Our machine shops take power from overhead bus duct, and each machine needs its own tap that can be moved when the floor changes.
Please design a fused plug-in switch unit for that duct.

1. Volume is 3,000 a year. It is a mid-priced product; cost matters, but not ahead of safety.
2. Supply is three-phase, 230 V, 60 Hz, 30 A, with up to 10 kA available in a fault. It must hold 1,500 V for a minute between poles and to the metalwork.
3. It takes three class H 30 A, 250 V fuses: ferrules 14.3 mm across and 12.7 mm long, 50.8 mm overall. Fuses are changed by hand and must be dead whenever they can be reached.
4. The duct housing is 227 mm wide, with side flanges 30.5 mm deep behind the mounting face. The phase bars are 6.35 mm thick, on edge, at 56 mm centres. An equal earth bar lies 82 mm from the middle. All bars start 20 mm inside the face and are 50 mm deep. Earth must connect first.
5. The machine's wires are 14 to 10 AWG, in 3/4 inch conduit (28.2 mm opening) or 1 inch (34.9 mm).
6. The operator switches a running motor of up to 2.2 kW, by hand or with a hook stick. Switching off takes no more than 80 N. Every open contact then has at least 12 mm of air. Off must lock with our padlocks, which have 6 mm shackles.
7. A test finger must touch nothing live while the unit is on the duct. The air is dry, up to 40 °C.
8. One person fits it from a ladder with a screwdriver. Mass is 6 kg at most. It must stay on the duct under a 200 N pull where the operator grips it.
9. Room when switched on: 400 mm along the duct, 350 mm across including fastenings, and 160 mm out from the mounting face.

**Design reasoning**

## What the duct and the operator ask

Thirty amps at 230 V is 12 kVA, so the conductors are small. The hard demands are mechanical. Someone on a ladder must plug the unit in, pull it off load, reach the fuses and find nothing live.

The worst pull is 200 N at the operator's grip with the unit hanging under the duct. The grip sits near one end, so the nearer pair of fastenings takes all of it and more.

## Making the cover the switch

A separate switch with a side handle would fit the 400 mm length. It needs a shaft, a moving carrier and an interlock that keeps the cover shut while the fuses are live. Fuses carried in the cover would also isolate themselves, but then their ferrules draw the arc.

I put three copper blades on the hinged cover. Opening it breaks the circuit ahead of the fuses, so reaching them means they are dead. The price is that there is no snap mechanism: the hand sets the breaking speed.

Each blade is a fork that bridges two jaws, one on the line side and one on the fuse side. A single-break blade would need three 30 A flexible leads across the hinge. The fork needs none, breaks each pole in two places, and leaves the open cover dead.

## One line of copper per pole

The poles keep the duct's 56 mm pitch, so no conductor crosses another. Each runs from stab through strap, line jaw, blade, fuse-side jaw, link, clip, fuse and clip to the load terminal.

- Links and straps are copper, 12 x 2.5 mm. At a 5.6 mm rivet hole 16 mm² remains, or 1.9 A/mm².
- Terminals are brass with the same bar section.
- Clips, jaws and stabs are phosphor bronze, because they must also be springs.
- A tapped brass bush rivets each clip or jaw to its bar. Contact pressure therefore never passes through plastic. Under the fuse, the bush stops 0.3 mm short of the ferrule and limits how far it can be pushed in.

The end stops of each pair of clips stand 52.3 mm apart, which gives a 50.8 mm fuse 1.5 mm of play.

## Where off is

Shut, the blade tips lie 18.6 mm below the tops of the jaws and about 9 mm past their throats. The nearer tip is 193 mm out from the hinge and 66 mm below it. At 9.5° it rises 193 sin 9.5° + 66 (1 − cos 9.5°) = 33 mm, which leaves about 14 mm of air. The farther prong has about 19 mm.

A sprung latch sets this limit. It hangs through the cover and stands on top of a catch tab on the box, so a closing cover stops at off. Lifting the latch's eye lets the cover go home, where the toe hooks under the same tab. A 6 mm shackle through latch and bracket locks off. The 14 mm eye takes a hook stick for switching off.

Twelve jaw leaves press with about 22 N each. At a friction of 0.17 the pull on the handle is 12 × 22 × 0.17 × 212/252 = 38 N. At 0.3 it is 67 N.

## What stays live with the cover open

The line jaws, straps and stabs stay live. A hood covers the jaws, and the blades enter through slots 6 mm wide. The jaws' tops lie 8.4 mm below its outer face. A guard covers the straps and also takes the push of the stabs. A fibre barrier lies over that end of the box.

Blocks, hood, guard and blade carrier are phenolic, which does not melt under an arc. Ribs between the poles lengthen the surface path. A 0.5 mm fibre sheet closes the pockets under the live screws.

## Holding on to the duct

Two S355 steel hangers, 3 mm thick, straddle the 227 mm housing with 1 mm to spare each side. Their four hooks reach 6 mm behind the flanges. Snap hooks would save the screws, but they would not draw the unit home, and each would have to be prised off overhead.

The hook pairs are 158 mm apart, and the handle is 207 mm from the farther pair. Each nearer hook takes 200 × 207/158/2 = 131 N, plus at most 26 N of weight, so I design for 160 N. An M6 screw at 1 N m clamps with about 1/(0.22 × 0.006) = 760 N. Three turns of slack let the hook swing clear. Tightened, its nose lies in the narrow part of the hanger's window and cannot turn out.

The phase stabs grip their bars about 33 mm inside the face. The earth stab is the same stamping, mounted on the floor instead of the straps. It therefore stands 19.5 mm farther out and connects first.

## Processes for 3,000 a year

- Box and cover are 1.5 mm DC01, cut flat and folded, so they need no drawing tools. The box is punched, which also forms its knockouts; the cover is laser cut. Threads are clinched standoffs and studs.
- Catch, latch, latch bracket and handle are laser-cut 2.5 mm plate.
- Clips and jaws, at 18,000 a year each, justify progressive dies and a multi-slide. Hangers, hooks and bars are also stamped.
- Phenolic parts are compression moulded, with 1° of draft, cored undersides and no moulded threads.
- Barrier and underlay are cut with steel-rule dies.

Screws, washers, nuts, rivet bushes, standoffs, studs and the clevis pins of the hinge are bought.

## Order of assembly

1. Weld the box corners, clinch standoffs and studs, weld on hangers, catch and barrier brackets, and paint, with the hangers and the earth connections masked.
2. Rivet on the earth stab, then lay in the underlay and the stab block.
3. Rivet clips, jaws and stabs to their bars, and screw these to the load and switch blocks.
4. Lower the switch block, then the load block, over the standoffs. Fit hood, guard and barrier.
5. Fit the hooks with their screws.
6. Weld handle and latch bracket to the cover and paint it, with the earth connection masked. Add latch and blades, pin the cover to the box, and connect the earth jumper across the hinge.

## Check against the brief

1. **Volume and cost:** the processes suit 3,000 a year; not costed, so whether it suits a mid-priced product has to be worked out before release.
2. **Electrical:** 30 A gives 1.9 A/mm² or less in the bars, but heat at the clips and contacts governs. That isn't shown yet: their temperature is to be measured at 30 A in air of 40 °C. The 1,500 V test is still to be done. The 10 kA rating is missed: the estimated repulsion at a contact is about equal to its spring force, so nothing is left to hold it closed. The leaves need steel keepers, which a fault current pulls together without adding to the switching pull; their size is to be worked out, and the rating then tested.
3. **Fuses:** met for size, with 1.5 mm of end play. With the cover open, the blades are out on both sides and the clips are dead.
4. **Duct:** met. Side play is 1 mm, and earth leads by 19.5 mm.
5. **Wiring:** met, with two 28.2 mm entries and one of 34.9 mm. All three are knockouts: an entry open from the start would need a plug, and a forgotten plug would leave a way in to live parts. The wires are met too: a loop of 10 AWG, 2.6 mm thick, fits the 3.2 mm between the terminal's screw and the rim of its cupped washer.
6. **Switching:**
   - Air gap met, at about 14 and 19 mm between blades and jaws, and 13 mm between the two jaws of a pole. The hood's wall between them would fit in 9 mm, but that would miss the 12 mm by 3 mm. The joint under that wall is to be tested.
   - Pull estimated at 38 to 67 N, to be tested. Pushing home also spreads the jaws and will take more.
   - A hook stick alone can switch off but not on: missed. To switch on, the eye must be pulled out while the cover is pushed in, which takes a hand. The latch needs a push pad beyond its pivot, where a stick can tip it off the catch and push the cover home. The pad's reach is to be worked out, because the same push presses the latch onto the catch and would jam a short one.
   - Nothing holds the cover at off against opening further, so under the duct it hangs open, with its blades dead. As it drops it can strike someone below, so it needs a stay that holds it at off, which is still to be designed.
   - Breaking a running motor at hand speed is to be tested.
   - The 6 mm padlock is met, with holes of 6.5 mm. A shackle of 5 mm or less would not hold the latch.
7. **Touch and heat:** to be tested with the finger, which should stay about 3 mm from the line jaws. About 12 W over 0.2 m² of steel, at 7.5 W/m²K, warms it 8 K, so there are no vents; this is also to be tested.
8. **Fitting:** 5.2 kg as drawn, against 6 kg: met, but the parts still to be added must keep within the 0.8 kg left. The pull puts 160 N on a hook clamped with 760 N, or 187 N if it comes at the latch's eye; to be proved by test. The hook screws' heads face away from the box, so the screwdriver must come from the duct's far side, with 12 mm between the housing and the screw's axis. That reach from a ladder is to be tested. Nothing stops someone unplugging the unit while it is switched on: missed. The instruction to switch off first and the screwdriver needed for the hooks do not prevent it: the shut cover must hold both nearer hooks in place, even with their screws taken out, through a slide that is to be worked out.
9. **Room:** met, at 355 mm along the duct, 308 mm across with the hooks swinging, and 138 mm out, or 142 mm with the latch lifted. The push pad must fit in the 45 mm left along the duct, and the hook slide in the 42 mm left across.

## What comes next

The model below still lacks these changes, and all of them hold up its release:

1. Design the hook slide, the steel keepers and the cover's stay.
2. Add the latch's push pad, then weigh, cost and test the unit.

design.py (build123d, millimetres) builds the pieces and their assembly, and ends with product, the parts list, where each made piece names the folder of its shop programs. Part 1 of 2:

FILE: design.py
"""Fusible busway plug-in unit, 30 A, 230 V, three poles. Its cover is the switch."""
from math import asin, atan2, cos, degrees, hypot, radians, tan

from build123d import *


# Places along x count from the box's hinge end, heights from its underside.
LENGTH, WIDTH, HEIGHT = 340, 186, 95
SHEET, PLATE, STRAP, HOOK_T = 1.5, 2.5, 3, 4  # box and cover; catch, latch and handle; hangers; hooks. Bends have a radius of one thickness
LAP, LAP_Z, LAP_GAP, RELIEF = 12, 9, 0.15, 3  # the corner laps are drawn with the gap that their spot welds close
KO_X, KO_Z, KO_STEP = 32, 32, 1
KO_END, KO_SIDE = 28.2, 34.9  # knockouts for 3/4 and 1 inch conduit
EMBOSS_H, BEAD, BEADS, BEAD_RING = 0.5, (6, 1.5), 12, 19.5  # the rings round the 3/4 inch entries are embossed
M4, M5, M6, M4_CLEAR, M5_CLEAR, M6_CLEAR, PLAY = 4, 5, 6, 4.5, 5.5, 6.6, 0.4
STANDOFF, STANDOFF_H, STANDOFF_ROOM = 7.1, 6, 8.4  # self-clinching, tapped M4
STANDOFF_FIT, SET_HOLE = 7.4, 5  # the standoffs, not their screws, put blocks and blade carrier in line
EARTH_STUD, BOX_STUD, COVER_STUD = (85, -82, 0), (0, -66, 74), (22, 50, SHEET)  # load's earth; ends of the jumper

PITCH = 56
POLES = (-PITCH, 0, PITCH)
BETWEEN = (-PITCH / 2, PITCH / 2)

# Phenolic blocks
UNDERLAY = 0.5
BASE = SHEET + UNDERLAY
BLOCK_W, BLOCK_H, BLOCK_ROOF, ROOF, SCREW_SEAT, WALL, DRAFT = 148, 19, 8, 4, 14, 3.5, 1
LOAD_X, LOAD_L = 127, 56
SWITCH_X, SWITCH_L, SWITCH_SCREW_X = 200.5, 89, 178.5
RIB_W, RIB_H, RIB_PITCH, WELL, KEY_X = 6, 4, 14, 10, 160.5
HOOD_X, HOOD_L, HOOD_H, HOOD_SCREW_X, HOOD_SEAT, HOOD_WELL = 227, 37, 39, 218.5, 29, 12.5
SLOT_L, SLOT_W, SLOT_LEAD = 22, 6, 1.5  # the throat keeps a finger 3 from the live jaw; its mouth is chamfered
GAUGE_L, GAUGE_W, GAUGE_Y = 11, 2, 2  # a groove that gives the load wire's strip length
LEAF_SEAT_W, LINE_SEAT_W = 17, 28
STAB_X, STAB_BLOCK_L, STAB_BLOCK_H = 286, 40, UNDERLAY + BLOCK_H  # this block has no live screws, so no underlay
GUARD_H, GUARD_W, SKIRT_T, SKIRT_H = 9, 131, 2.5, 10  # over the straps, which stay live
NECK_L, NECK_W, NECK_H = 30, 29, 14  # necks that take the stabs through the floor
NECK_WINDOW = (NECK_L + 1, NECK_W + 1)

# Path of current
BAR_W, BAR_T, BAR_SINK, BAR_END, TERMINAL_END = 12, 2.5, 1.5, 7.5, 6.5
# A tapped bush rivets each clip and jaw to its bar, metal to metal; in a clip it is also the fuse's depth stop.
BUSH, BUSH_H, BUSH_SHANK, BUSH_RIM, BUSH_HOLE = 7.1, 3.2, 5.5, 0.8, 5.6
BAR_WAY_W, BAR_WAY_H = BAR_W + 2 * PLAY, BAR_T - BAR_SINK + PLAY
BAR_Z = BASE + BLOCK_H - BAR_SINK
FUSE_X, FUSE_SPAN, FERRULE, FUSE_GAP = 152.5, 38, 14.3, 0.3  # for class H 30 A 250 V fuses, which the user fits
FUSE_Z = BAR_Z + BAR_T + BUSH_H + FUSE_GAP + FERRULE / 2
LOAD_CLIP_X, LINE_CLIP_X = FUSE_X - FUSE_SPAN / 2, FUSE_X + FUSE_SPAN / 2
TERMINAL_X, JAW_X, LINE_JAW_X = 118.5, 194.5, 224.5  # leaves 13 of air between the two jaws of a pole
STRAP_END, RIVET_PITCH, RIVET_HOLE = STAB_X + 16, 9, 3.1
STAB_RIVET_XS = (STAB_X - RIVET_PITCH / 2, STAB_X + RIVET_PITCH / 2)
# A leaf is half a foot, then bends of (angle, inside radius, straight that follows).
FOOT, LEAF_T, CLIP_W, JAW_W = 6, 0.8, 12.5, 17
CLIP_LEAF = [(101, 1.6, 7.5), (-27, 1.6, 0.8), (32, FERRULE / 2, 0.8), (-46, 1.6, 2)]  # empty; each leaf gives 0.46 to a ferrule, at 25 N
STOP_W, END_STOP = 3, [(-105, 1.6, 2.5)]  # the end stops of a pair of clips stand 52.3 apart
JAW_LEAF = [(90, 1.6, 5), (75, 3.5, 2.4), (-70, 1.6, 9.5), (-25, 1.6, 9.5)]  # empty; each leaf gives 1.4 to the blade, at 22 N
STAB_FOOT, STAB_T, STAB_W = 5, 1.5, 20
STAB_LEAF = [(98.5, 3, 50), (-38.5, 3, 9)]  # 1 open; each leaf presses a bus bar of 6.35 with 25 N
EARTH_AT = (252, 82)  # a fourth stab grips the duct's earth bar, also 6.35; it stands on the floor, so it makes first

BARRIER_X, BARRIER_END, BARRIER_W, BARRIER_Z, BARRIER_T, BARRIER_LIP = 245.5, 336.5, 181, 54, 1.5, 30
BRACKET_X, BRACKET_Y = 291, 85  # the barrier's screws
BRACKET_W, BRACKET_END, BRACKET_LEG = 30, 8, 14

HANGER_XS, HANGER_W, HANGER_SPAN, LEG = (40.5, 203.5), 35, 235, 66
FLANGE, TAKE_UP, LET_OFF = 30.5, 1, 3  # depth of the duct's flange; the hook's travel past it, and back until it swings
PIVOT_X, PIVOT_OUT, SHELF_W, PILOT = 2.5, 8, 14, 5
WINDOW_W, WINDOW_SWING, WINDOW_TOP, WINDOW_SILL = 20, 17, -23.5, -47.5
PIVOT_Y = HANGER_SPAN / 2 + PIVOT_OUT
HOOK_Z, HOOK_H, HOOK_W, HOOK_BACK, NOSE, NOSE_W = -FLANGE - STRAP - HOOK_T, 22.5, 15, 13, 18, 18  # the back stands out for its bends
HOOK_SEAT_W = 21  # the hook is wider beside its screw's hole
SHELF_Z = HOOK_Z + HOOK_T + 2 * TAKE_UP
LEVER_W, LEVER_L, LEVER_OFFSET, LEVER_ANGLE, THUMB = 13, 16, 2, 45, 8
HOOK_TURN = degrees(atan2(HOOK_BACK, HOOK_W / 2) + asin(PIVOT_OUT / hypot(HOOK_BACK, HOOK_W / 2)))

CATCH_W, CATCH_Z, CATCH_H, PADLOCK_Z, SEAL_AT = 19, 65, 49, 107.5, (5.5, 100.5)
CATCH_X = LENGTH - SHEET - PLATE

# Cover with hinge, latch and blades
PIN, PIN_L, PIN_HEAD, PIN_HEAD_H, GROOVE, GROOVE_AT, E_CLIP_T = 4, 44, 6, 1, 3.2, 41, 0.6
CURL = 2.25  # the play lets the cover seat, and the jaws centre the blades
HINGE_X, HINGE_Z = -CURL, HEIGHT + SHEET + CURL
HINGE_Y, KNUCKLE_W, KNUCKLE_ROOT = 68, 20, 5  # the cover's knuckles stand outside the box's, near its stiff lips
COVER_END, LIP, LIP_START = 346, 12, 3
CATCH_SLOT, CATCH_SLOT_X = (6, CATCH_W + 3), CATCH_X + PLATE / 2 + PLAY
HANDLE_X, GRIP, HANDLE_W, HANDLE_RISE, HANDLE_FOOT = 250, 92, 25, 26, 18
# The sprung latch hangs through the cover. Switched on, its toe is hooked under the catch. Switched off, it stands on top of
# the catch and keeps the blades 13 out of the jaws until its eye is lifted. A padlock in the catch locks the cover shut.
OFF, LATCH_TURN = 9.5, 6
LOCK_AT, LOCK_HOLE = (-20, -11.5), 6.5  # from the pivot; a 6 mm shackle through latch and bracket locks the switch off
HINGE_AT, LATCH_AT = Vector(HINGE_X, HINGE_Z), Vector(CATCH_X + PLATE / 2, 124)
LATCH_BOSS, LATCH_FRONT, LATCH_BACK, LATCH_HEEL, EYE_X, EYE = 8, -10, -21, -30, -40, 14  # from the pivot; the eye takes a hook stick
LATCH_UP, TOE, TOE_GAP, SOLE = LATCH_AT.Y - HEIGHT - SHEET, 5, 0.8, (-6, 4.5)
LATCH_SLOT_X = LATCH_AT.X + LATCH_BACK / cos(radians(LATCH_TURN)) - (LATCH_UP + SHEET) * tan(radians(LATCH_TURN))
LATCH_SLOT = (25, PLATE + 1)
SHOULDER, SHOULDER_L, SHOULDER_THREAD, LATCH_HOLE = 5.5, 3, 6, 4.2
CHEEK_W, POST_W, POST_H, LATCH_FOOT = 16, 8, 15, 26
SPRING, SPRING_WIRE, SPRING_L, SPRING_FREE, SPRING_ARM, TANG = 6, 0.8, 16, 22, 20, 3  # 15 N; 10 N lift the eye
CARRIER_X, CARRIER_L, CARRIER_W, CARRIER_H, CARRIER_SEAT = 213, 48, 160, 24, 9
BLADE_T, BLADE_H, BRIDGE, BEVEL, BEVEL_ANGLE = 3, 38, 9, 1.1, 15
PRONG_W, PRONG_PITCH, PRONG_RAKE = 12, LINE_JAW_X - JAW_X, 7  # the prongs lean along their way round the hinge
BLADE_FOOT, BLADE_SCREW_Y, PEG, PEG_HOLE, PEG_PITCH = 16, -14, 4.8, 5, 24  # two pegs on the carrier locate each blade
BLADE_SCREWS = [(0, y + BLADE_SCREW_Y) for y in POLES]
# The cover swings over until the latch's bracket lies on the bench or the duct; carried, it folds back onto the end wall.
LATCH_REACH = LATCH_AT - HINGE_AT
OPEN = 180 + degrees(asin((LEG + HINGE_Z - LATCH_BOSS) / LATCH_REACH.length) - atan2(LATCH_REACH.Y, LATCH_REACH.X))
FOLDED = 270 + 2 * degrees(atan2(CURL, HINGE_Z - 2 * SHEET))

WASHER, M5_WASHER, WAVE = 1, 1.2, 0.5  # conical and wave washers are drawn pressed flat
CUP, CUP_T, CUP_H, CUP_MOUTH = 13, 0.8, 2.2, 5  # a cupped washer shuts in a loop of 14 to 10 AWG wire
LUG = 0.8  # thickness of the jumper's ring ends
NUT = {M4: (7, 3.2), M5: (8, 4.7)}  # across flats, high
WELD_NUT = {M4: (7, 7, 3.5), M6: (10, 10, 5)}
THREAD_PITCH = {M4: 0.7, M5: 0.8, M6: 1}
UP = (Align.CENTER, Align.CENTER, Align.MIN)
RIGHT = (Align.MIN, Align.CENTER)


def bent(t, first, bends, both=False):
    """Section of a bent strip that starts along +x and lies on y = 0; both: with its mirror image."""
    with BuildSketch() as section:
        with BuildLine():
            run = Line((0, 0), (first, 0))
            for angle, radius, straight in bends:
                run = JernArc(run @ 1, run % 1, radius + t * (angle > 0), angle)
                run = Line(run @ 1, run @ 1 + (run % 1) * straight)
            offset(amount=t, side=Side.LEFT)
        make_face()
        if both:
            mirror(about=Plane.YZ)
    return section.sketch


def knuckle():
    """Three quarters of a curl round the hinge pin, open toward +x, -y."""
    with BuildSketch() as section:
        Circle(CURL + SHEET)
        Circle(CURL, mode=Mode.SUBTRACT)
        Rectangle(2 * PIN, 2 * PIN, align=(Align.MIN, Align.MAX), mode=Mode.SUBTRACT)
    return section.sketch


def sheared_corners(part, t):
    """The edges that run through the thickness of a bent strip."""
    return part.edges().filter_by(lambda e: abs(e.length - t) < 0.001)


def row(x, ys=POLES, z=0):
    return [(x, y, z) for y in ys]


BLOCK_SCREWS = row(LOAD_X, BETWEEN, BASE + SCREW_SEAT) + row(SWITCH_SCREW_X, BETWEEN, BASE + SCREW_SEAT)
HOOD_SCREWS = row(HOOD_SCREW_X, BETWEEN, BASE + BLOCK_H + HOOD_SEAT)
GUARD_SCREWS = row(STAB_X, BETWEEN, BASE + BLOCK_H + GUARD_H)
FLOOR_STANDOFFS = [(x, y) for x, y, _ in BLOCK_SCREWS + HOOD_SCREWS + GUARD_SCREWS]
EARTH_RIVETS = [(EARTH_AT[0] + s * RIVET_PITCH / 2, EARTH_AT[1]) for s in (-1, 1)]
FAR_KO, NEAR_KO = (Plane((KO_X, s * WIDTH / 2, KO_Z), z_dir=(0, -s, 0)) for s in (1, -1))
END_KO = Plane((0, 0, KO_Z), x_dir=(0, 1, 0), z_dir=(1, 0, 0))


def make_box():
    t = SHEET
    wall = [(90, t, HEIGHT - 2 * t)]
    with BuildPart() as box:
        with BuildSketch(Plane.YZ.offset(3 * t + LAP_GAP)):
            add(bent(t, WIDTH / 2 - 2 * t, wall, both=True))
        extrude(amount=LENGTH - 6 * t - 2 * LAP_GAP)
        # end walls, which widen above the corner reliefs
        with BuildSketch(Plane.XZ), Locations((LENGTH / 2, 0)):
            add(bent(t, LENGTH / 2 - 2 * t, wall, both=True))
        extrude(amount=WIDTH / 2 - 3 * t, both=True)
        with Locations((LENGTH / 2, 0, 2 * t + RELIEF)), GridLocations(LENGTH - t, 0, 2, 1):
            Box(t, WIDTH - 2 * t, HEIGHT - 2 * t - RELIEF, align=UP)
        # corner laps, spot welded inside the end walls
        with BuildSketch(Plane((LENGTH / 2, 0, LAP_Z))):
            RectangleRounded(LENGTH - 2 * t - 2 * LAP_GAP, WIDTH, 2 * t)
            RectangleRounded(LENGTH - 4 * t - 2 * LAP_GAP, WIDTH - 2 * t, t, mode=Mode.SUBTRACT)
            Rectangle(LENGTH, WIDTH - 2 * LAP, mode=Mode.SUBTRACT)
        extrude(amount=HEIGHT - LAP_Z)
        # two hinge knuckles
        with BuildSketch(Plane.XZ.offset(HINGE_Y - PLAY - KNUCKLE_W), Plane.XZ.offset(PLAY - HINGE_Y)):
            with Locations((HINGE_X, HINGE_Z)):
                add(knuckle())
            with Locations((0, HINGE_Z - KNUCKLE_ROOT)):
                Rectangle(t, KNUCKLE_ROOT, align=Align.MIN)
        extrude(amount=KNUCKLE_W)
        # knockouts, sheared inward, and the embossed rings; the far knockout lies within its embossing
        for wall_face, d in (NEAR_KO, KO_SIDE), (END_KO, KO_END):
            with Locations(wall_face):
                Cylinder(d / 2, t + KO_STEP, align=UP)
                Cylinder(d / 2, KO_STEP, align=UP, mode=Mode.SUBTRACT)
        for top, mode in (t + EMBOSS_H, Mode.ADD), (EMBOSS_H, Mode.SUBTRACT):
            with BuildSketch(-FAR_KO.offset(top)):
                Circle(KO_SIDE / 2)
            with BuildSketch(-END_KO.offset(top)), PolarLocations(BEAD_RING, BEADS):
                Rectangle(*BEAD, rotation=90)
            extrude(amount=EMBOSS_H, taper=-45, mode=mode)
        with Locations(FAR_KO.offset(EMBOSS_H)):
            Cylinder(KO_END / 2, t + KO_STEP, align=UP)
            Cylinder(KO_END / 2, KO_STEP, align=UP, mode=Mode.SUBTRACT)
        # holes for standoffs, studs and rivets, and the stabs' windows
        with Locations(FLOOR_STANDOFFS):
            Hole(STANDOFF / 2)
        with Locations(Pos(EARTH_STUD), Pos(BOX_STUD) * Rot(0, 90, 0)):
            Hole(M5 / 2, t)
        with Locations(EARTH_RIVETS):
            Hole(RIVET_HOLE / 2)
        with Locations(row(STAB_X)):
            Box(*NECK_WINDOW, t, align=UP, mode=Mode.SUBTRACT)
    return box.part


def make_catch():
    with BuildPart() as catch:
        with BuildSketch() as outline:
            Rectangle(CATCH_W, CATCH_H, align=(Align.CENTER, Align.MIN))
            fillet(outline.vertices().group_by(Axis.Y)[-1], 7)
            with Locations((0, PADLOCK_Z - CATCH_Z)):
                SlotOverall(10, 6.5, mode=Mode.SUBTRACT)  # padlock
            with Locations((0, -CATCH_Z)), Locations(SEAL_AT):
                Circle(PLATE / 2, mode=Mode.SUBTRACT)  # sealing wire
        extrude(amount=PLATE)
    return catch.part


def make_hanger():
    """A strap under the floor whose legs straddle the duct; each has a shelf for the hook's nut, bent out of a window."""
    t = STRAP
    with BuildPart() as hanger:
        with BuildSketch(Plane.YZ), Locations((0, -t)):
            add(bent(t, HANGER_SPAN / 2 - 2 * t, [(-90, t, LEG - 2 * t)]))
        extrude(amount=HANGER_W / 2, both=True)
        with Locations((PIVOT_X, 0, WINDOW_SILL)):
            Box(WINDOW_W, HANGER_SPAN, WINDOW_TOP - WINDOW_SILL, align=UP, mode=Mode.SUBTRACT)
            with Locations((-WINDOW_SWING / 2, 0)):  # wider where the slackened hook's nose swings
                Box(WINDOW_SWING, HANGER_SPAN, HOOK_Z - LET_OFF + HOOK_T + 1 - WINDOW_SILL, align=UP, mode=Mode.SUBTRACT)
        with BuildSketch(Plane((PIVOT_X, PIVOT_Y, SHELF_Z), x_dir=(0, -1, 0), z_dir=(-1, 0, 0))):
            add(bent(t, PIVOT_OUT - t, [(90, t, t)]))
        extrude(amount=SHELF_W / 2, both=True)
        with BuildSketch(Plane((PIVOT_X, PIVOT_Y, SHELF_Z))):
            Circle(SHELF_W / 2)
            split(bisect_by=Plane.ZX)
        extrude(amount=t)
        with Locations((PIVOT_X, PIVOT_Y)):
            Hole(M6_CLEAR / 2)
        mirror(about=Plane.XZ)
        with Locations(row(0, BETWEEN)):
            Hole(PILOT / 2)  # for the pilots of the die and of the welding jig
    return hanger.part


def make_left_hook():
    """A U: the lower ear is the nose behind the duct's flange; the upper one bears on the leg, and carries the thumb lever."""
    t = HOOK_T
    top, web = HOOK_H - t, HOOK_BACK - 2 * t
    outward = Plane((0, 0, 0), x_dir=(0, -1, 0), z_dir=(-1, 0, 0))
    with BuildPart() as hook:
        with BuildSketch(outward), Locations((-PIVOT_OUT, 0)):
            add(bent(t, web + PIVOT_OUT, [(90, t, HOOK_H - 4 * t), (90, t, web + PIVOT_OUT)]))
        extrude(amount=HOOK_W / 2, both=True)
        with BuildSketch() as nose:
            Rectangle(HOOK_SEAT_W, 2 * web)
            chamfer(nose.vertices().group_by(Axis.Y)[0], (HOOK_SEAT_W - HOOK_W) / 2)
            chamfer(nose.vertices().group_by(Axis.Y)[-1], (HOOK_SEAT_W - NOSE_W) / 2)
            Rectangle(NOSE_W, NOSE, align=(Align.CENTER, Align.MIN))
            fillet(nose.vertices().group_by(Axis.Y)[-1], 8)
        extrude(amount=t)
        with BuildSketch(Rot(0, 0, -LEVER_ANGLE) * outward.offset(LEVER_OFFSET).location), Locations((-t, top)):
            add(bent(t, LEVER_L + t, [(90, t, THUMB)]))
        extrude(amount=LEVER_W)
        with BuildSketch(Plane.XY.offset(top)):
            with Locations((0, PIVOT_OUT)):
                Rectangle(2 * LEVER_L, LEVER_W, align=(Align.CENTER, Align.MIN))
            with Locations((-HOOK_W / 2, t / 2 - web)):
                Rectangle(t, LEVER_W, align=Align.MAX)  # bend relief
        extrude(amount=t, mode=Mode.SUBTRACT)
        fillet(hook.edges().filter_by(Axis.Z).sort_by_distance((HOOK_W / 2, PIVOT_OUT, HOOK_H))[0], HOOK_W / 2)  # swings clear of the leg
        Cylinder(M6_CLEAR / 2, t, align=UP, mode=Mode.SUBTRACT)
    return hook.part


def make_right_hook():
    return mirror(make_left_hook(), Plane.XZ)


def moulding(length, height, screw_x, seat, well=WELL, roof=ROOF, width=BLOCK_W, pads=()):
    """A phenolic block, cored from below into a chamber for each pole, with two screws between them.
    pads: (place, length, width) of what is left solid."""
    with BuildPart() as block:
        with BuildSketch():
            RectangleRounded(length, width, 1.5)
        extrude(amount=height, taper=DRAFT)
        with BuildSketch():
            Rectangle(length - 2 * WALL, width - 2 * WALL)
            with Locations(row(screw_x, BETWEEN)):
                Rectangle(2 * length, WALL, mode=Mode.SUBTRACT)
                RectangleRounded(well + 2 * WALL, well + 2 * WALL, 2, mode=Mode.SUBTRACT)
            for places, pad_l, pad_w in pads:
                with Locations(places):
                    RectangleRounded(pad_l, pad_w, 2, mode=Mode.SUBTRACT)
        extrude(amount=height - roof, taper=DRAFT, mode=Mode.SUBTRACT)
        if seat < height:
            with BuildSketch(-Plane.XY.offset(height)), Locations(row(screw_x, BETWEEN)):
                Circle(well / 2)
            extrude(amount=height - seat, taper=DRAFT, mode=Mode.SUBTRACT)
        add(screw_holes(screw_x, seat), mode=Mode.SUBTRACT)
    return block.part


def screw_holes(x, depth, d=SET_HOLE):
    """Two holes between the poles, cored from below."""
    with BuildPart() as cores, Locations(row(x, BETWEEN)):
        Cone(d / 2 + depth * tan(radians(DRAFT)), d / 2, depth, align=UP)
    return cores.part


def standoff_rooms(x, d=STANDOFF_FIT):
    return screw_holes(x, STANDOFF_H - SHEET + PLAY, d)


def ribs(start, end, screw_x):
    """Two low ribs on each side of the middle pole; they lengthen the creepage."""
    with BuildPart() as pairs:
        with BuildSketch(Plane.XY.offset(BLOCK_H)):
            with Locations(row((start + end) / 2, BETWEEN)), GridLocations(0, RIB_PITCH, 1, 2):
                Rectangle(end - start - 2 * BLOCK_H * tan(radians(DRAFT)), RIB_W)
        extrude(amount=RIB_H, taper=3 * DRAFT)
        with Locations(row(screw_x, BETWEEN, BLOCK_H)):
            Cone(WELL / 2, WELL / 2 + 0.2, RIB_H, align=UP, mode=Mode.SUBTRACT)
    return pairs.part


def seats(start, end, width=BAR_W, depth=BAR_SINK):
    """A recess for each pole, which keeps a bar or a leaf's foot from turning."""
    with BuildPart() as recesses, Locations(row((start + end) / 2, z=BLOCK_H - depth)):
        Box(end - start + PLAY, width + PLAY, depth, align=UP)
    return recesses.part


def bush_holes(x):
    """A screw's way through the roof of each pole's chamber, with room for the bush's rim above it."""
    with BuildPart() as pins:
        for d, depth in (BUSH + PLAY, BAR_SINK + LEAF_T + BUSH_RIM + PLAY), (M4 + 2 * PLAY, BLOCK_ROOF):
            with BuildSketch(-Plane.XY.offset(BLOCK_H)), Locations(row(x)):
                Circle(d / 2)
            extrude(amount=depth, taper=DRAFT)
    return pins.part


def make_load_block():
    with BuildPart() as block:
        add([moulding(LOAD_L, BLOCK_H, 0, SCREW_SEAT, roof=BLOCK_ROOF), ribs(-LOAD_L / 2, LOAD_L / 2, 0)])
        add(standoff_rooms(0), mode=Mode.SUBTRACT)
        with Locations((-LOAD_X, 0)):
            add(seats(TERMINAL_X - TERMINAL_END, LOAD_CLIP_X, 2 * TERMINAL_END), mode=Mode.SUBTRACT)
            add(seats(LOAD_CLIP_X - TERMINAL_END, LOAD_CLIP_X + TERMINAL_END, LEAF_SEAT_W, BAR_SINK + LEAF_T), mode=Mode.SUBTRACT)
            add(bush_holes(LOAD_CLIP_X), mode=Mode.SUBTRACT)
        # the terminal's nut lies in a pocket, over a hole for the screw's tip
        terminals = [-Plane(p) for p in row(TERMINAL_X - LOAD_X, z=BLOCK_H)]
        with BuildSketch(*terminals):
            RegularPolygon((NUT[M5][0] + PLAY) / 2, 6, major_radius=False)
        extrude(amount=BAR_SINK + NUT[M5][1] + PLAY / 2, taper=DRAFT, mode=Mode.SUBTRACT)
        with BuildSketch(*terminals):
            Circle(M5 / 2 + PLAY)
        extrude(amount=BLOCK_ROOF, taper=DRAFT, mode=Mode.SUBTRACT)
        with Locations(row(-LOAD_L / 2, z=BLOCK_H)), Locations((0, GAUGE_Y)):
            Box(2 * GAUGE_L, GAUGE_W, GAUGE_W, mode=Mode.SUBTRACT)
    return block.part


def make_switch_block():
    screw_x, key_x, hood_x = (x - SWITCH_X for x in (SWITCH_SCREW_X, KEY_X, HOOD_SCREW_X))
    pads = [(row(key_x, BETWEEN), 12, 13), (row(hood_x, BETWEEN), 15, 15)]
    with BuildPart() as block:
        add(moulding(SWITCH_L, BLOCK_H, screw_x, SCREW_SEAT, roof=BLOCK_ROOF, pads=pads))
        add(ribs(-SWITCH_L / 2, HOOD_X - HOOD_L / 2 - SWITCH_X, screw_x))
        with BuildSketch(-Plane.XY.offset(BLOCK_H)), Locations(row(key_x, BETWEEN)):
            Rectangle(4, 7)
        extrude(amount=BLOCK_H - ROOF, taper=DRAFT, mode=Mode.SUBTRACT)
        add([screw_holes(hood_x, BLOCK_H), standoff_rooms(hood_x, STANDOFF_ROOM), standoff_rooms(screw_x)], mode=Mode.SUBTRACT)
        with Locations((-SWITCH_X, 0)):
            add(seats(LINE_CLIP_X - BAR_END, JAW_X + BAR_END), mode=Mode.SUBTRACT)
            add(seats(LINE_CLIP_X - BAR_END, LINE_CLIP_X + BAR_END, LINE_SEAT_W, BAR_SINK + LEAF_T), mode=Mode.SUBTRACT)
            add(seats(LINE_JAW_X, STAB_X), mode=Mode.SUBTRACT)
            for x in (JAW_X, LINE_JAW_X):
                add(seats(x - JAW_W / 2, x + JAW_W / 2, LEAF_SEAT_W, BAR_SINK + LEAF_T), mode=Mode.SUBTRACT)
            add([bush_holes(x) for x in (LINE_CLIP_X, JAW_X, LINE_JAW_X)], mode=Mode.SUBTRACT)
    return block.part


def make_hood():
    with BuildPart() as hood:
        add(moulding(HOOD_L, HOOD_H, HOOD_SCREW_X - HOOD_X, HOOD_SEAT, HOOD_WELL))
        fillet(hood.faces().sort_by(Axis.Z)[-1].outer_wire().edges(), 0.6)
        with BuildSketch(-Plane.XY.offset(HOOD_H)), Locations(row(0)):
            RectangleRounded(SLOT_L, SLOT_W, 2)
        extrude(amount=ROOF, taper=DRAFT, mode=Mode.SUBTRACT)
        mouths = hood.faces().sort_by(Axis.Z)[-1].inner_wires().sort_by(SortBy.LENGTH)[-len(POLES):]
        chamfer(mouths.edges(), SLOT_LEAD)
        with Locations(row(HOOD_L / 2)):  # ways out for the straps
            Box(3 * WALL, BAR_WAY_W, BAR_WAY_H, align=UP, mode=Mode.SUBTRACT)
    return hood.part


def make_stab_block():
    with BuildPart() as block:
        add(moulding(STAB_BLOCK_L, STAB_BLOCK_H, 0, STAB_BLOCK_H, pads=[(row(0), STAB_BLOCK_L, NECK_W + 1)]))
        add(standoff_rooms(0, STANDOFF_ROOM), mode=Mode.SUBTRACT)
        with BuildSketch(-Plane.XY), Locations(row(0)):
            RectangleRounded(NECK_L, NECK_W, 3)
        extrude(amount=NECK_H, taper=DRAFT)
        with BuildSketch(Plane.XY.offset(-NECK_H)), Locations(row(0)):
            RectangleRounded(NECK_L - 2 * WALL, NECK_W - 2 * WALL, 1.5)
        extrude(amount=NECK_H + STAB_BLOCK_H, taper=DRAFT, mode=Mode.SUBTRACT)
        with Locations((0, 0, UNDERLAY)):
            add(seats(WALL - NECK_L / 2, NECK_L / 2 - WALL, NECK_W - 2 * WALL), mode=Mode.SUBTRACT)
            add(seats(-STAB_BLOCK_L, STRAP_END - STAB_X), mode=Mode.SUBTRACT)
    return block.part


def make_strap_guard():
    """Keeps fingers off the line straps from the hood to the stabs, and takes the stabs' push."""
    start, end = HOOD_X + HOOD_L / 2 + 1 - STAB_X, STRAP_END - STAB_X + 2 * PLAY
    with BuildPart() as guard:
        with BuildSketch():
            RectangleRounded(STAB_BLOCK_L, BLOCK_W, 1.5)
            with Locations((start, 0)):
                Rectangle(-start, GUARD_W, align=RIGHT)
        extrude(amount=GUARD_H, taper=DRAFT)
        with BuildSketch(-Plane.XY), Locations((start, 0)), GridLocations(0, GUARD_W - SKIRT_T, 1, 2):
            Rectangle(-start - STAB_BLOCK_L / 2 - 1, SKIRT_T, align=RIGHT)
        extrude(amount=SKIRT_H, taper=DRAFT)
        with Locations(row((start + end) / 2)):
            Box(end - start, BAR_WAY_W, BAR_WAY_H, align=UP, mode=Mode.SUBTRACT)
        with BuildSketch(), Locations(row(0)):  # for the rivets' heads
            SlotCenterToCenter(RIVET_PITCH, 8)
        extrude(amount=GUARD_H - ROOF, taper=DRAFT, mode=Mode.SUBTRACT)
        add(screw_holes(0, GUARD_H), mode=Mode.SUBTRACT)
    return guard.part


def make_underlay():
    """Fibre sheet between the floor and the blocks' live screws."""
    left, right = LOAD_X - LOAD_L / 2, SWITCH_X + SWITCH_L / 2
    with BuildPart() as underlay:
        with BuildSketch():
            with Locations((left, 0)):
                RectangleRounded(right - left, BLOCK_W, 2, align=RIGHT)
            with Locations([(x, y) for x, y in FLOOR_STANDOFFS if x < right]):
                Circle(STANDOFF_ROOM / 2, mode=Mode.SUBTRACT)
        extrude(amount=UNDERLAY)
    return underlay.part


def make_fuse_clip():
    t = LEAF_T
    lean, radius, rise = CLIP_LEAF[0]
    # a plane across the leaf's straight, from which the fuse's end stop is bent in
    leaf = Pos(0, FOOT, radius + t) * Rot(lean - 90, 0, 0) * Pos(CLIP_W / 2, radius, rise - t / 2 - STOP_W)
    with BuildPart() as clip:
        with BuildSketch(Plane.YZ):
            add(bent(t, FOOT, CLIP_LEAF))
        extrude(amount=CLIP_W / 2, both=True)
        with BuildSketch(leaf), Locations((-t, 0)):
            add(bent(t, t, END_STOP))
        extrude(amount=STOP_W)
        mirror(about=Plane.XZ)
        Cylinder(BUSH_HOLE / 2, t, align=UP, mode=Mode.SUBTRACT)
    return clip.part


def make_jaw():
    with BuildPart() as jaw:
        with BuildSketch(Plane.YZ):
            add(bent(LEAF_T, FOOT, JAW_LEAF, both=True))
        extrude(amount=JAW_W / 2, both=True)
        fillet(sheared_corners(jaw, LEAF_T), 4.5)
        Cylinder(BUSH_HOLE / 2, LEAF_T, align=UP, mode=Mode.SUBTRACT)
    return jaw.part


def make_stab():
    with BuildPart() as stab:
        with BuildSketch(Plane.YZ):
            add(bent(STAB_T, STAB_FOOT, STAB_LEAF, both=True))
        extrude(amount=STAB_W / 2, both=True)
        fillet(sheared_corners(stab, STAB_T), 4)
        with GridLocations(RIVET_PITCH, 0, 2, 1):
            Cylinder(RIVET_HOLE / 2, STAB_T, align=UP, mode=Mode.SUBTRACT)
    return stab.part


def bar(start, end, holes, pad=0):
    """A flat conductor along x, with a round pad at x = 0. holes: (x, diameter)."""
    with BuildPart() as flat:
        with BuildSketch():
            with Locations((start, 0)):
                RectangleRounded(end - start, BAR_W, 1.5, align=RIGHT)
            if pad:
                Circle(pad)
        extrude(amount=BAR_T)
        for x, d in holes:
            with Locations((x, 0)):
                Hole(d / 2)
    return flat.part


def make_terminal():
    span = LOAD_CLIP_X - TERMINAL_X
    return bar(0, span + TERMINAL_END, [(0, M5_CLEAR), (span, BUSH_HOLE)], pad=TERMINAL_END)


def make_link():
    span = JAW_X - LINE_CLIP_X
    return bar(-BAR_END, span + BAR_END, [(0, BUSH_HOLE), (span, BUSH_HOLE)])


def make_line_strap():
    return bar(-BAR_END, STRAP_END - LINE_JAW_X, [(0, BUSH_HOLE)] + [(x - LINE_JAW_X, RIVET_HOLE) for x in STAB_RIVET_XS])


def make_barrier():
    t = BARRIER_T
    with BuildPart() as barrier:
        with BuildSketch(Plane.XZ):
            add(bent(t, BARRIER_END - BARRIER_X - 3 * t, [(-90, 2 * t, BARRIER_LIP)]))
        extrude(amount=BARRIER_W / 2, both=True)
        with Locations(row(BRACKET_X - BARRIER_X, (-BRACKET_Y, BRACKET_Y))):
            Hole(M4_CLEAR / 2)
    return barrier.part


def make_barrier_bracket():
    t = SHEET
    with BuildPart() as bracket:
        with BuildSketch(Plane.YZ), Locations((-BRACKET_END, 0)):
            add(bent(t, BRACKET_END + WIDTH / 2 - SHEET - BRACKET_Y - 2 * t, [(-90, t, BRACKET_LEG)]))
        extrude(amount=BRACKET_W / 2, both=True)
        fillet(sheared_corners(bracket, t), 2)
        Hole(SET_HOLE / 2)
    return bracket.part


def make_cover():
    """Drawn shut, with its underside at z = 0."""
    t = SHEET
    lip = [(-90, t, LIP)]
    with BuildPart() as cover:
        with BuildSketch(Plane.YZ.offset(LIP_START)):
            add(bent(t, WIDTH / 2 + t, lip, both=True))
        extrude(amount=COVER_END - t - LIP_START)
        with BuildSketch(Plane.XZ):
            add(bent(t, COVER_END, lip))
        extrude(amount=WIDTH / 2, both=True)
        # a notch for each of the box's knuckles, and its own two beside them
        with Locations((HINGE_X, 0)), GridLocations(0, 2 * HINGE_Y - KNUCKLE_W - RELIEF, 1, 2):
            Box(2 * KNUCKLE_ROOT, KNUCKLE_W + RELIEF, t, align=UP, mode=Mode.SUBTRACT)
        with BuildSketch(Plane.XZ.offset(HINGE_Y), Plane.XZ.offset(-HINGE_Y - KNUCKLE_W)), Locations((HINGE_X, 0)):
            Rectangle(KNUCKLE_ROOT, t, align=Align.MIN)
            with Locations((0, t + CURL)):
                add(knuckle())
        extrude(amount=KNUCKLE_W)
        with Locations((CATCH_SLOT_X, 0)):
            Box(*CATCH_SLOT, t, align=UP, mode=Mode.SUBTRACT)
        with Locations(row(CARRIER_X, BETWEEN)):
            Hole(STANDOFF / 2)
        with Locations(COVER_STUD):
            Hole(M5 / 2)
        with Locations((LATCH_SLOT_X + LATCH_SLOT[0] / 2, 0)):  # its end stops the lifted latch
            Box(*LATCH_SLOT, t, align=UP, mode=Mode.SUBTRACT)
    return cover.part


def make_handle():
    t = PLATE
    with BuildPart() as handle:
        with BuildSketch(Plane.YZ), Locations((0, HANDLE_RISE + 3 * t)):
            add(bent(t, GRIP / 2, [(-90, t, HANDLE_RISE), (90, t, HANDLE_FOOT)], both=True))
        extrude(amount=HANDLE_W / 2, both=True)
        fillet(sheared_corners(handle, t), 4)
    return handle.part


def make_latch():
    """Drawn flat round its pivot. It bows round the padlock's shackle, and its heel rests on the cover."""
    catch_top = Pos(HINGE_AT - LATCH_AT) * Rot(0, 0, -OFF) * Pos(Vector(CATCH_X, CATCH_Z + CATCH_H) - HINGE_AT)
    sole = [(catch_top * Pos(x, 0)).position for x in SOLE]
    tip, instep = PLATE / 2 - 0.1, CATCH_Z - TOE_GAP - LATCH_AT.Y
    with BuildPart() as latch:
        with BuildSketch() as outline:
            Polygon(*sole, (tip, instep), (tip - TOE, instep), (LATCH_FRONT, -LATCH_UP), (LATCH_FRONT, -LATCH_BOSS),
                    (0, -LATCH_BOSS), (0, LATCH_BOSS), (EYE_X, LATCH_BOSS), (EYE_X, -LATCH_BOSS), (LATCH_HEEL, -LATCH_BOSS),
                    (LATCH_HEEL, -LATCH_UP), (LATCH_BACK, -LATCH_UP), (LATCH_BACK, -LATCH_UP - 2 * SHEET), align=None)
            fillet([outline.vertices().sort_by_distance(p)[0] for p in ((tip - TOE, instep), (LATCH_FRONT, -LATCH_BOSS))], 1.5)
            Circle(LATCH_BOSS)
            Circle((SHOULDER + PLAY / 2) / 2, mode=Mode.SUBTRACT)
            with Locations((EYE_X, 0)):
                Circle(EYE / 2 + 4)
                Circle(EYE / 2, mode=Mode.SUBTRACT)
            with Locations((LATCH_HEEL, -SPRING_ARM)):
                Rectangle(2 * TANG, TANG)
            with Locations(LOCK_AT):
                Circle(LOCK_HOLE / 2, mode=Mode.SUBTRACT)
        extrude(amount=PLATE)
    return latch.part


def make_latch_bracket():
    """A foot on the cover, round the catch's slot, with a cheek for the latch's pivot and a post for its spring."""
    t = PLATE
    post, edge = LATCH_HEEL - SPRING_L, -SHOULDER_L / 2 - 3 * t
    with BuildPart() as bracket:
        with BuildSketch() as foot:
            with Locations((post - POST_W, -LATCH_FOOT)):
                Rectangle(LATCH_FRONT - post + POST_W, LATCH_FOOT + edge, align=Align.MIN)
                Rectangle(LATCH_BOSS - post + POST_W, LATCH_FOOT - CATCH_SLOT[1] / 2, align=Align.MIN)
            fillet(foot.vertices().group_by(Axis.X)[-1], 3)
        extrude(amount=t)
        for x, width, face, height in (LATCH_FRONT, CHEEK_W, -SHOULDER_L / 2, LATCH_UP), (post, POST_W, t / 2, POST_H):
            with BuildSketch(Plane.YZ.offset(x)), Locations((edge, 0)):
                add(bent(t, face - edge - 2 * t, [(90, t, height - 2 * t)]))
            extrude(amount=-width)
        with BuildSketch(Plane.XZ.offset(SHOULDER_L / 2)), Locations((LATCH_FRONT - CHEEK_W, LATCH_UP)):
            SlotOverall(LATCH_BOSS - LATCH_FRONT + CHEEK_W, 2 * LATCH_BOSS, align=RIGHT)
        with BuildSketch(Plane.XZ.offset(-t / 2)), Locations((post, LATCH_UP - SPRING_ARM)):
            Rectangle(2 * TANG, TANG)
        extrude(amount=t)
        with Locations(Plane.XZ), Locations((0, LATCH_UP)):
            Hole(LATCH_HOLE / 2)
            with Locations(LOCK_AT):
                Hole(LOCK_HOLE / 2)
    return bracket.part


def make_latch_spring():
    return make_washer(SPRING - 2 * SPRING_WIRE, SPRING, SPRING_L)


def make_blade_carrier():
    with BuildPart() as carrier:
        add(moulding(CARRIER_L, CARRIER_H, 0, CARRIER_SEAT, width=CARRIER_W))
        add(standoff_rooms(0), mode=Mode.SUBTRACT)
        with Locations((0, 0, CARRIER_H - ROOF)), Locations(BLADE_SCREWS):
            Cone(M4_CLEAR / 2, (M4_CLEAR + PLAY) / 2, ROOF, align=UP, mode=Mode.SUBTRACT)
        with BuildSketch(Plane.XY.offset(CARRIER_H)), Locations(BLADE_SCREWS), GridLocations(PEG_PITCH, 0, 2, 1):
            Circle(PEG / 2)
        extrude(amount=BLADE_T, taper=DRAFT)
    return carrier.part


def blade_blank():
    """A fork that bridges the two jaws of a pole; its tips lie on y = 0."""
    t, root, half = BLADE_T, BLADE_H - BRIDGE, PRONG_W / 2
    with BuildPart() as blank:
        with BuildSketch(Plane.YZ), Locations((root, 0)):
            add(bent(t, BRIDGE - 2 * t, [(90, t, BLADE_FOOT)]))
        extrude(amount=PRONG_PITCH / 2 + half, both=True)
        with BuildSketch(), GridLocations(PRONG_PITCH, 0, 2, 1):
            Polygon((-half - PRONG_RAKE, 0), (half - PRONG_RAKE, 0), (half, root), (-half, root), align=None)
        extrude(amount=t)
        fillet(sheared_corners(blank, t).filter_by(lambda e: not root < e.center().Y < BLADE_H - t), 2)
        with Locations(Plane.XZ.offset(-BLADE_H)), Locations((0, t / 2 - BLADE_SCREW_Y)):
            Hole(M4_CLEAR / 2)
            with GridLocations(PEG_PITCH, 0, 2, 1):
                Hole(PEG_HOLE / 2)
    return blank.part


def make_switch_blade():
    run = BEVEL / tan(radians(BEVEL_ANGLE))
    with BuildPart() as blade:
        add(blade_blank())
        with BuildSketch(Plane.YZ):
            Polygon((0, 0), (run, 0), (0, BEVEL), align=None)
            Polygon((0, BLADE_T), (0, BLADE_T - BEVEL), (run, BLADE_T), align=None)
        extrude(amount=2 * PRONG_PITCH, both=True, mode=Mode.SUBTRACT)
    return blade.part


def make_screw(d, length):
    """Slotted pan head, ISO 1580."""
    head, high, slot = {M4: (8, 2.4, 1.2), M5: (9.5, 3, 1.2), M6: (12, 3.6, 1.6)}[d]
    with BuildPart() as screw:
        Cylinder(head / 2, high, align=UP)
        fillet(screw.edges().sort_by(Axis.Z)[-1], high / 2)
        with Locations((0, 0, high)):
            Box(head, slot, high * 0.8, mode=Mode.SUBTRACT)
        with Locations((0, 0, -length)):
            Cylinder(d / 2, length, align=UP)
    return screw.part


def make_latch_screw():
    """Slotted pan head with a shoulder, DIN 923; the shoulder's face lies on z = 0."""
    with BuildPart() as screw:
        with Locations((0, 0, SHOULDER_L)):
            add(make_screw(M4, SHOULDER_L + SHOULDER_THREAD))
        Cylinder(SHOULDER / 2, SHOULDER_L, align=UP)
    return screw.part


def make_hinge_pin():
    """A clevis pin with a groove for an E-clip; its head lies under z = 0."""
    with BuildPart() as pin:
        Cylinder(PIN / 2, PIN_L, align=UP)
        with Locations((0, 0, -PIN_HEAD_H)):
            Cylinder(PIN_HEAD / 2, PIN_HEAD_H, align=UP)
        with Locations((0, 0, GROOVE_AT)):
            add(make_washer(GROOVE, PIN, E_CLIP_T + 0.05), mode=Mode.SUBTRACT)
    return pin.part


def make_hinge_clip():
    """DIN 6799."""
    with BuildPart() as clip:
        add(make_washer(GROOVE, 7, E_CLIP_T))
        Box(PIN, 0.85 * GROOVE, PIN, align=(*RIGHT, Align.CENTER), mode=Mode.SUBTRACT)
    return clip.part


def make_rivet_bush():
    """As set: its body stands on the bar, and its rim is rolled out under the leaf's foot."""
    grip = BAR_T + LEAF_T
    with BuildPart() as bush:
        Cylinder(BUSH / 2, BUSH_H, align=UP)
        with Locations((0, 0, -grip - BUSH_RIM)):
            Cylinder(BUSH_SHANK / 2, grip + BUSH_RIM, align=UP)
            Cylinder(BUSH / 2, BUSH_RIM, align=UP)
        Hole(M4 / 2)
    return bush.part


def make_terminal_washer():
    """A cup, rim down, with a mouth for the wire."""
    with BuildPart() as cup:
        Cylinder(CUP / 2, CUP_H, align=UP)
        fillet(cup.edges().sort_by(Axis.Z)[-1], CUP_T)
        with BuildSketch():
            Circle(CUP / 2 - CUP_T)
            Rectangle(CUP, CUP_MOUTH, align=(Align.MAX, Align.CENTER))
        extrude(amount=CUP_H - CUP_T, mode=Mode.SUBTRACT)
        Hole(5.3 / 2)
    return cup.part


def make_washer(bore, outside, thick):
    with BuildPart() as washer:
        Cylinder(outside / 2, thick, align=UP)
        Hole(bore / 2)
    return washer.part


def make_nut(d):
    """ISO 4032."""
    flats, high = NUT[d]
    with BuildPart() as nut:
        with BuildSketch():
            RegularPolygon(flats / 2, 6, major_radius=False)
        extrude(amount=high)
        Hole(d / 2)
    return nut.part


def make_weld_nut(d):
    """Square, DIN 928."""
    with BuildPart() as nut:
        Box(*WELD_NUT[d], align=UP)
        Hole(d / 2)
    return nut.part


def make_stud():
    """Self-clinching, M5 x 12."""
    with BuildPart() as stud:
        Cylinder(M5 / 2, 12, align=UP)
    return stud.part


def make_rivet(grip):
    with BuildPart() as rivet:
        with Locations((0, 0, -grip / 2)):
            Cylinder(5.25 / 2, grip + 2 * 1.8)
            fillet(rivet.edges().filter_by(GeomType.CIRCLE), 1.7)
            Cylinder(3, grip, mode=Mode.SUBTRACT)
            Cylinder(3 / 2, grip)
    return rivet.part


if __name__ == "__main__":
    deck = Pos(0, 0, LEG)
    hinge = Pos(HINGE_X, 0, HINGE_Z)
    lid = deck * hinge * Rot(0, -OPEN, 0) * hinge.inverse() * Pos(0, 0, HEIGHT)
    flip, half_turn = Rot(180, 0, 0), Rot(0, 0, 180)
    hangers = [deck * Pos(HANGER_XS[0], 0), deck * Pos(HANGER_XS[1], 0) * half_turn]
    pivots = [h * Pos(PIVOT_X, y, HOOK_Z) for y in (-PIVOT_Y, PIVOT_Y) for h in hangers]
    brackets = [deck * Pos(BRACKET_X, 0, BARRIER_Z) * Rot(0, 0, a) * Pos(0, BRACKET_Y) for a in (0, 180)]
    latch = lid * Pos(0, 0, -HEIGHT) * Plane.XZ.location * Pos(LATCH_AT)
    spring = latch * Pos(LATCH_HEEL - SPRING_L, -SPRING_ARM) * Rot(0, 90, 0)
    pins = [deck * hinge * Rot(a, 0, 0) * Pos(0, 0, -HINGE_Y - KNUCKLE_W) for a in (-90, 90)]
    studs = [deck * Pos(EARTH_STUD), deck * Pos(BOX_STUD) * Rot(0, 90, 0), lid * Pos(COVER_STUD) * flip]
    clip, jaw, stab = make_fuse_clip(), make_jaw(), make_stab()
    standoff, m5_washer = make_washer(M4, STANDOFF, STANDOFF_H), make_washer(5.3, 11, M5_WASHER)
    contact_xs = (LOAD_CLIP_X, LINE_CLIP_X, JAW_X, LINE_JAW_X)

    def poles(x, z):
        return [deck * Pos(x, y, z) for y in POLES]

    # Where the washers lie; the screw or nut stands on its washer.
    earth_seats = [p * Pos(0, 0, SHEET + lug) for p, lug in zip(studs, (CUP_H, LUG, LUG))]
    contact_seats = [p * flip for x in contact_xs for p in poles(x, BASE + BLOCK_H - BLOCK_ROOF)]
    terminal_seats = poles(TERMINAL_X, BAR_Z + BAR_T + CUP_H)
    block_seats, hood_seats, guard_seats = ([deck * Pos(p) for p in places] for places in (BLOCK_SCREWS, HOOD_SCREWS, GUARD_SCREWS))
    barrier_seats = [p * Pos(0, 0, BARRIER_T) * Rot(0, 0, 90) for p in brackets]
    blade_seats = [lid * Pos(CARRIER_X + x, y, ROOF - CARRIER_H) for x, y in BLADE_SCREWS]
    carrier_seats = [lid * Pos(CARRIER_X, y, -CARRIER_SEAT) * flip for y in BETWEEN]
    sprung_seats = block_seats + hood_seats + guard_seats + barrier_seats + blade_seats + carrier_seats
    on_washer = Pos(0, 0, WASHER)

    assembly = Compound(children=[
        deck * make_box(),  # Box-1
        *[deck * Pos(p) * standoff for p in FLOOR_STANDOFFS],  # Standoff
        *[lid * Pos(CARRIER_X, y, SHEET) * flip * standoff for y in BETWEEN],  # Standoff
        *[p * make_stud() for p in studs],  # Earth stud
        deck * Plane.YZ.location * Pos(0, CATCH_Z, CATCH_X) * make_catch(),  # Catch-1
        *[p * make_hanger() for p in hangers],  # Hanger
        *[p * make_left_hook() for p in pivots[:2]],  # Left hook
        *[p * make_right_hook() for p in pivots[2:]],  # Right hook
        *[p * Pos(0, 0, -WAVE) * make_washer(6.4, 12, WAVE) for p in pivots],  # Hook washer
        *[p * Pos(0, 0, -WAVE) * flip * make_screw(6, 16) for p in pivots],  # Hook screw
        *[p * Pos(0, 0, SHELF_Z + STRAP - HOOK_Z) * make_weld_nut(M6) for p in pivots],  # Hook nut
        *[p * Pos(0, 0, -SHEET) * make_barrier_bracket() for p in brackets],  # Barrier bracket
        *[p * Pos(0, 0, -SHEET) * flip * make_weld_nut(M4) for p in brackets],  # Weld nut
        deck * Pos(*EARTH_AT) * flip * stab,  # Earth stab-1
        *[deck * Pos(x, y, SHEET) * make_rivet(SHEET + STAB_T) for x, y in EARTH_RIVETS],  # Earth rivet
        *[p * m5_washer for p in earth_seats],  # Earth washer
        *[p * Pos(0, 0, M5_WASHER) * make_nut(5) for p in earth_seats],  # Earth nut
        deck * Pos(0, 0, SHEET) * make_underlay(),  # Underlay-1
        deck * Pos(LOAD_X, 0, BASE) * make_load_block(),  # Load block-1
        deck * Pos(SWITCH_X, 0, BASE) * make_switch_block(),  # Switch block-1
        deck * Pos(STAB_X, 0, SHEET) * make_stab_block(),  # Stab block-1
        *[p * half_turn * clip for p in poles(LOAD_CLIP_X, BAR_Z - LEAF_T)],  # Fuse clip
        *[p * clip for p in poles(LINE_CLIP_X, BAR_Z - LEAF_T)],  # Fuse clip
        *[p * make_terminal() for p in poles(TERMINAL_X, BAR_Z)],  # Terminal
        *[p * flip * make_nut(5) for p in poles(TERMINAL_X, BAR_Z)],  # Terminal nut
        *[p * Pos(0, 0, -CUP_H) * make_terminal_washer() for p in terminal_seats + earth_seats[:1]],  # Terminal washer
        *[p * m5_washer for p in terminal_seats],  # Terminal lock washer
        *[p * Pos(0, 0, M5_WASHER) * make_screw(5, 14) for p in terminal_seats],  # Terminal screw
        *[p * make_link() for p in poles(LINE_CLIP_X, BAR_Z)],  # Link
        *[p * jaw for x in (JAW_X, LINE_JAW_X) for p in poles(x, BAR_Z - LEAF_T)],  # Jaw
        *[p * make_line_strap() for p in poles(LINE_JAW_X, BAR_Z)],  # Line strap
        *[p * flip * stab for p in poles(STAB_X, BAR_Z)],  # Stab
        *[p * make_rivet(BAR_T + STAB_T) for x in STAB_RIVET_XS for p in poles(x, BAR_Z + BAR_T)],  # Stab rivet
        *[p * make_rivet_bush() for x in contact_xs for p in poles(x, BAR_Z + BAR_T)],  # Rivet bush
        *[p * make_washer(4.1, 14.2, WASHER) for p in contact_seats],  # Contact washer
        *[p * on_washer * make_screw(4, 12) for p in contact_seats],  # Contact screw
        deck * Pos(HOOD_X, 0, BASE + BLOCK_H) * make_hood(),  # Hood-1
        deck * Pos(STAB_X, 0, BASE + BLOCK_H) * make_strap_guard(),  # Strap guard-1
        deck * Pos(BARRIER_X, 0, BARRIER_Z) * make_barrier(),  # Barrier-1
        *[p * make_washer(4.3, 9, WASHER) for p in sprung_seats],  # Lock washer
        *[p * on_washer * make_screw(4, 16) for p in block_seats],  # Block screw
        *[p * on_washer * make_screw(4, 50) for p in hood_seats],  # Hood screw
        *[p * on_washer * make_screw(4, 30) for p in guard_seats],  # Guard screw
        *[p * on_washer * make_screw(4, 8) for p in barrier_seats],  # Barrier screw
        lid * make_cover(),  # Cover-1
        *[p * make_hinge_pin() for p in pins],  # Hinge pin
        *[p * Pos(0, 0, GROOVE_AT) * make_hinge_clip() for p in pins],  # Hinge clip
        lid * Pos(HANDLE_X, 0, SHEET) * make_handle(),  # Handle-1
        lid * Pos(LATCH_AT.X, 0, SHEET) * make_latch_bracket(),  # Latch bracket-1
        latch * Pos(0, 0, -PLATE / 2) * make_latch(),  # Latch-1
        spring * make_latch_spring(),  # Latch spring-1
        latch * Pos(0, 0, SHOULDER_L / 2) * flip * make_latch_screw(),  # Latch screw-1
        latch * Pos(0, 0, SHOULDER_L / 2 + PLATE) * make_nut(4),  # Latch nut-1
        lid * Pos(CARRIER_X, 0) * Rot(0, 180, 0) * make_blade_carrier(),  # Blade carrier-1
        *[lid * Pos(CARRIER_X, y + BLADE_T / 2, -CARRIER_H - BLADE_H) * Rot(90, 0, 0) * make_switch_blade() for y in POLES],  # Switch blade
        *[p * on_washer * make_screw(4, 12) for p in blade_seats],  # Blade screw
        *[p * Pos(0, 0, -ROOF - BLADE_T) * flip * make_nut(4) for p in blade_seats],  # Blade nut
        *[p * on_washer * make_screw(4, 10) for p in carrier_seats],  # Carrier screw
    ])

    def copies(name, last, first=1):
        return [f"{name}-{n}" for n in range(first, last + 1)]

    def made(name, material, finish, **more):
        return {name: {"folder": name.lower().replace(" ", "_"), "material": material, "finish": finish, **more}}

    def thread(male, d, start, end):
        return {"threads": [{"male": male, "d": d, "pitch": THREAD_PITCH[d], "from": [0, 0, start], "to": [0, 0, end]}]}

    def screw(d, length, metal="steel", finish="zinc steel"):
        return {"bought": f"slotted pan head screw ISO 1580 M{d}x{length}", "material": metal, "finish": finish, **thread(True, d, 0, -length)}

    def weld_nut(d, finish):
        return {"bought": f"square weld nut DIN 928 M{d}", "material": "steel", "finish": finish, **thread(False, d, 0, WELD_NUT[d][2])}

    def put(names, way, travel=30):
        return {"put": names, "from": list(way), "travel": travel}

    def riveted(leaf, bush, way):
        return [put([f"Rivet bush-{bush}"], up), {"put": [leaf], "path": [[0, 0, -2.2], [30 * way, 0, 0]]}]

    def ring(n, way):
        face = Plane(studs[n - 1]).offset(SHEET)
        return {"on": f"Earth stud-{n}", "by": "ring M5", "at": face.origin, "out": way, "row": face.z_dir}

    up, across, out, onward = Vector(0, 0, 1), Vector(0, 1, 0), Plane(lid).z_dir, Plane(lid).x_dir
    hooks = copies("Left hook", 2) + copies("Right hook", 2)
    turns = [HOOK_TURN, HOOK_TURN, -HOOK_TURN, -HOOK_TURN]
    slack, tight = (360 * travel / THREAD_PITCH[M6] for travel in (-LET_OFF, TAKE_UP))
    paint, brown = "#8e9686 paint", "#4d4340 plastic"
    plated = {"material": "steel", "finish": "zinc steel"}

    product = {
        "name": "Fusible busway plug-in unit, 30 A 230 V 3 poles",
        "yearly": 3000,
        "pieces": {
            **made("Box", "steel DC01", paint),
            **made("Catch", "steel DC01", paint),
            **made("Barrier bracket", "steel DC01", paint),
            **made("Cover", "steel DC01", paint),
            **made("Handle", "steel DC01", paint),
            # the S355 is the cold-forming grade S355MC
            **made("Latch bracket", "structural steel S355", paint),
            **made("Latch", "structural steel S355", "zinc steel"),
            **made("Latch spring", "stainless steel 304", "stainless steel"),
            **made("Hanger", "structural steel S355", "blackened steel"),  # hangers and hooks are phosphated
            **made("Left hook", "structural steel S355", "blackened steel"),
            **made("Right hook", "structural steel S355", "blackened steel"),
            **made("Load block", "bakelite", brown),
            **made("Switch block", "bakelite", brown),
            **made("Stab block", "bakelite", brown),
            **made("Strap guard", "bakelite", brown),
            **made("Blade carrier", "bakelite", brown),
            **made("Hood", "bakelite", "#4a474b plastic"),
            **made("Barrier", "vulcanised fibre", "#232327 plastic"),
            **made("Underlay", "vulcanised fibre", "#232327 plastic"),
            # the bronze is spring temper, the copper and brass half hard; the stabs spring too
            **made("Fuse clip", "phosphor bronze", "tin", flexible=True),
            **made("Jaw", "phosphor bronze", "silver", flexible=True),
            **made("Stab", "phosphor bronze", "silver"),
            **made("Earth stab", "phosphor bronze", "silver", folder="stab"),
            **made("Terminal", "brass C260", "tin"),
            **made("Link", "copper ETP", "tin"),
            **made("Line strap", "copper ETP", "tin"),
            **made("Switch blade", "copper ETP", "silver"),
            "Hook screw": {**screw(6, 16), "bought": "slotted pan head screw DIN 85 M6x16, class 8.8"},
            "Block screw": screw(4, 16),
            "Guard screw": screw(4, 30),
            "Hood screw": screw(4, 50),
            "Terminal screw": screw(5, 14, "brass", "nickel"),
            "Barrier screw": screw(4, 8),
            "Carrier screw": screw(4, 10),
            "Contact screw": screw(4, 12),
            "Blade screw": screw(4, 12),
            "Latch screw": {"bought": f"slotted shoulder screw DIN 923 M4x{SHOULDER_L}", **plated, **thread(True, M4, 0, -SHOULDER_THREAD)},
            "Hinge pin": {"bought": f"grooved clevis pin {PIN}x{PIN_L}", **plated},
            "Hinge clip": {"bought": f"DIN6799 {GROOVE}"},
            "Hook washer": {"bought": "DIN137 M6"},
            "Terminal washer": {"bought": "cupped terminal washer M5", "material": "brass", "finish": "tin"},
            "Lock washer": {"bought": "conical washer DIN 6796 M4", **plated},
            **{name: {"bought": "conical washer DIN 6796 M5", **plated} for name in ("Earth washer", "Terminal lock washer")},
            "Contact washer": {"bought": "wide conical washer NF E 25-511 L M4", **plated},
            **{f"{use} nut": {"bought": "ISO4032 M4"} for use in ("Latch", "Blade")},
            **{f"{use} nut": {"bought": "ISO4032 M5"} for use in ("Earth", "Terminal")},
            "Hook nut": weld_nut(M6, "blackened steel"),
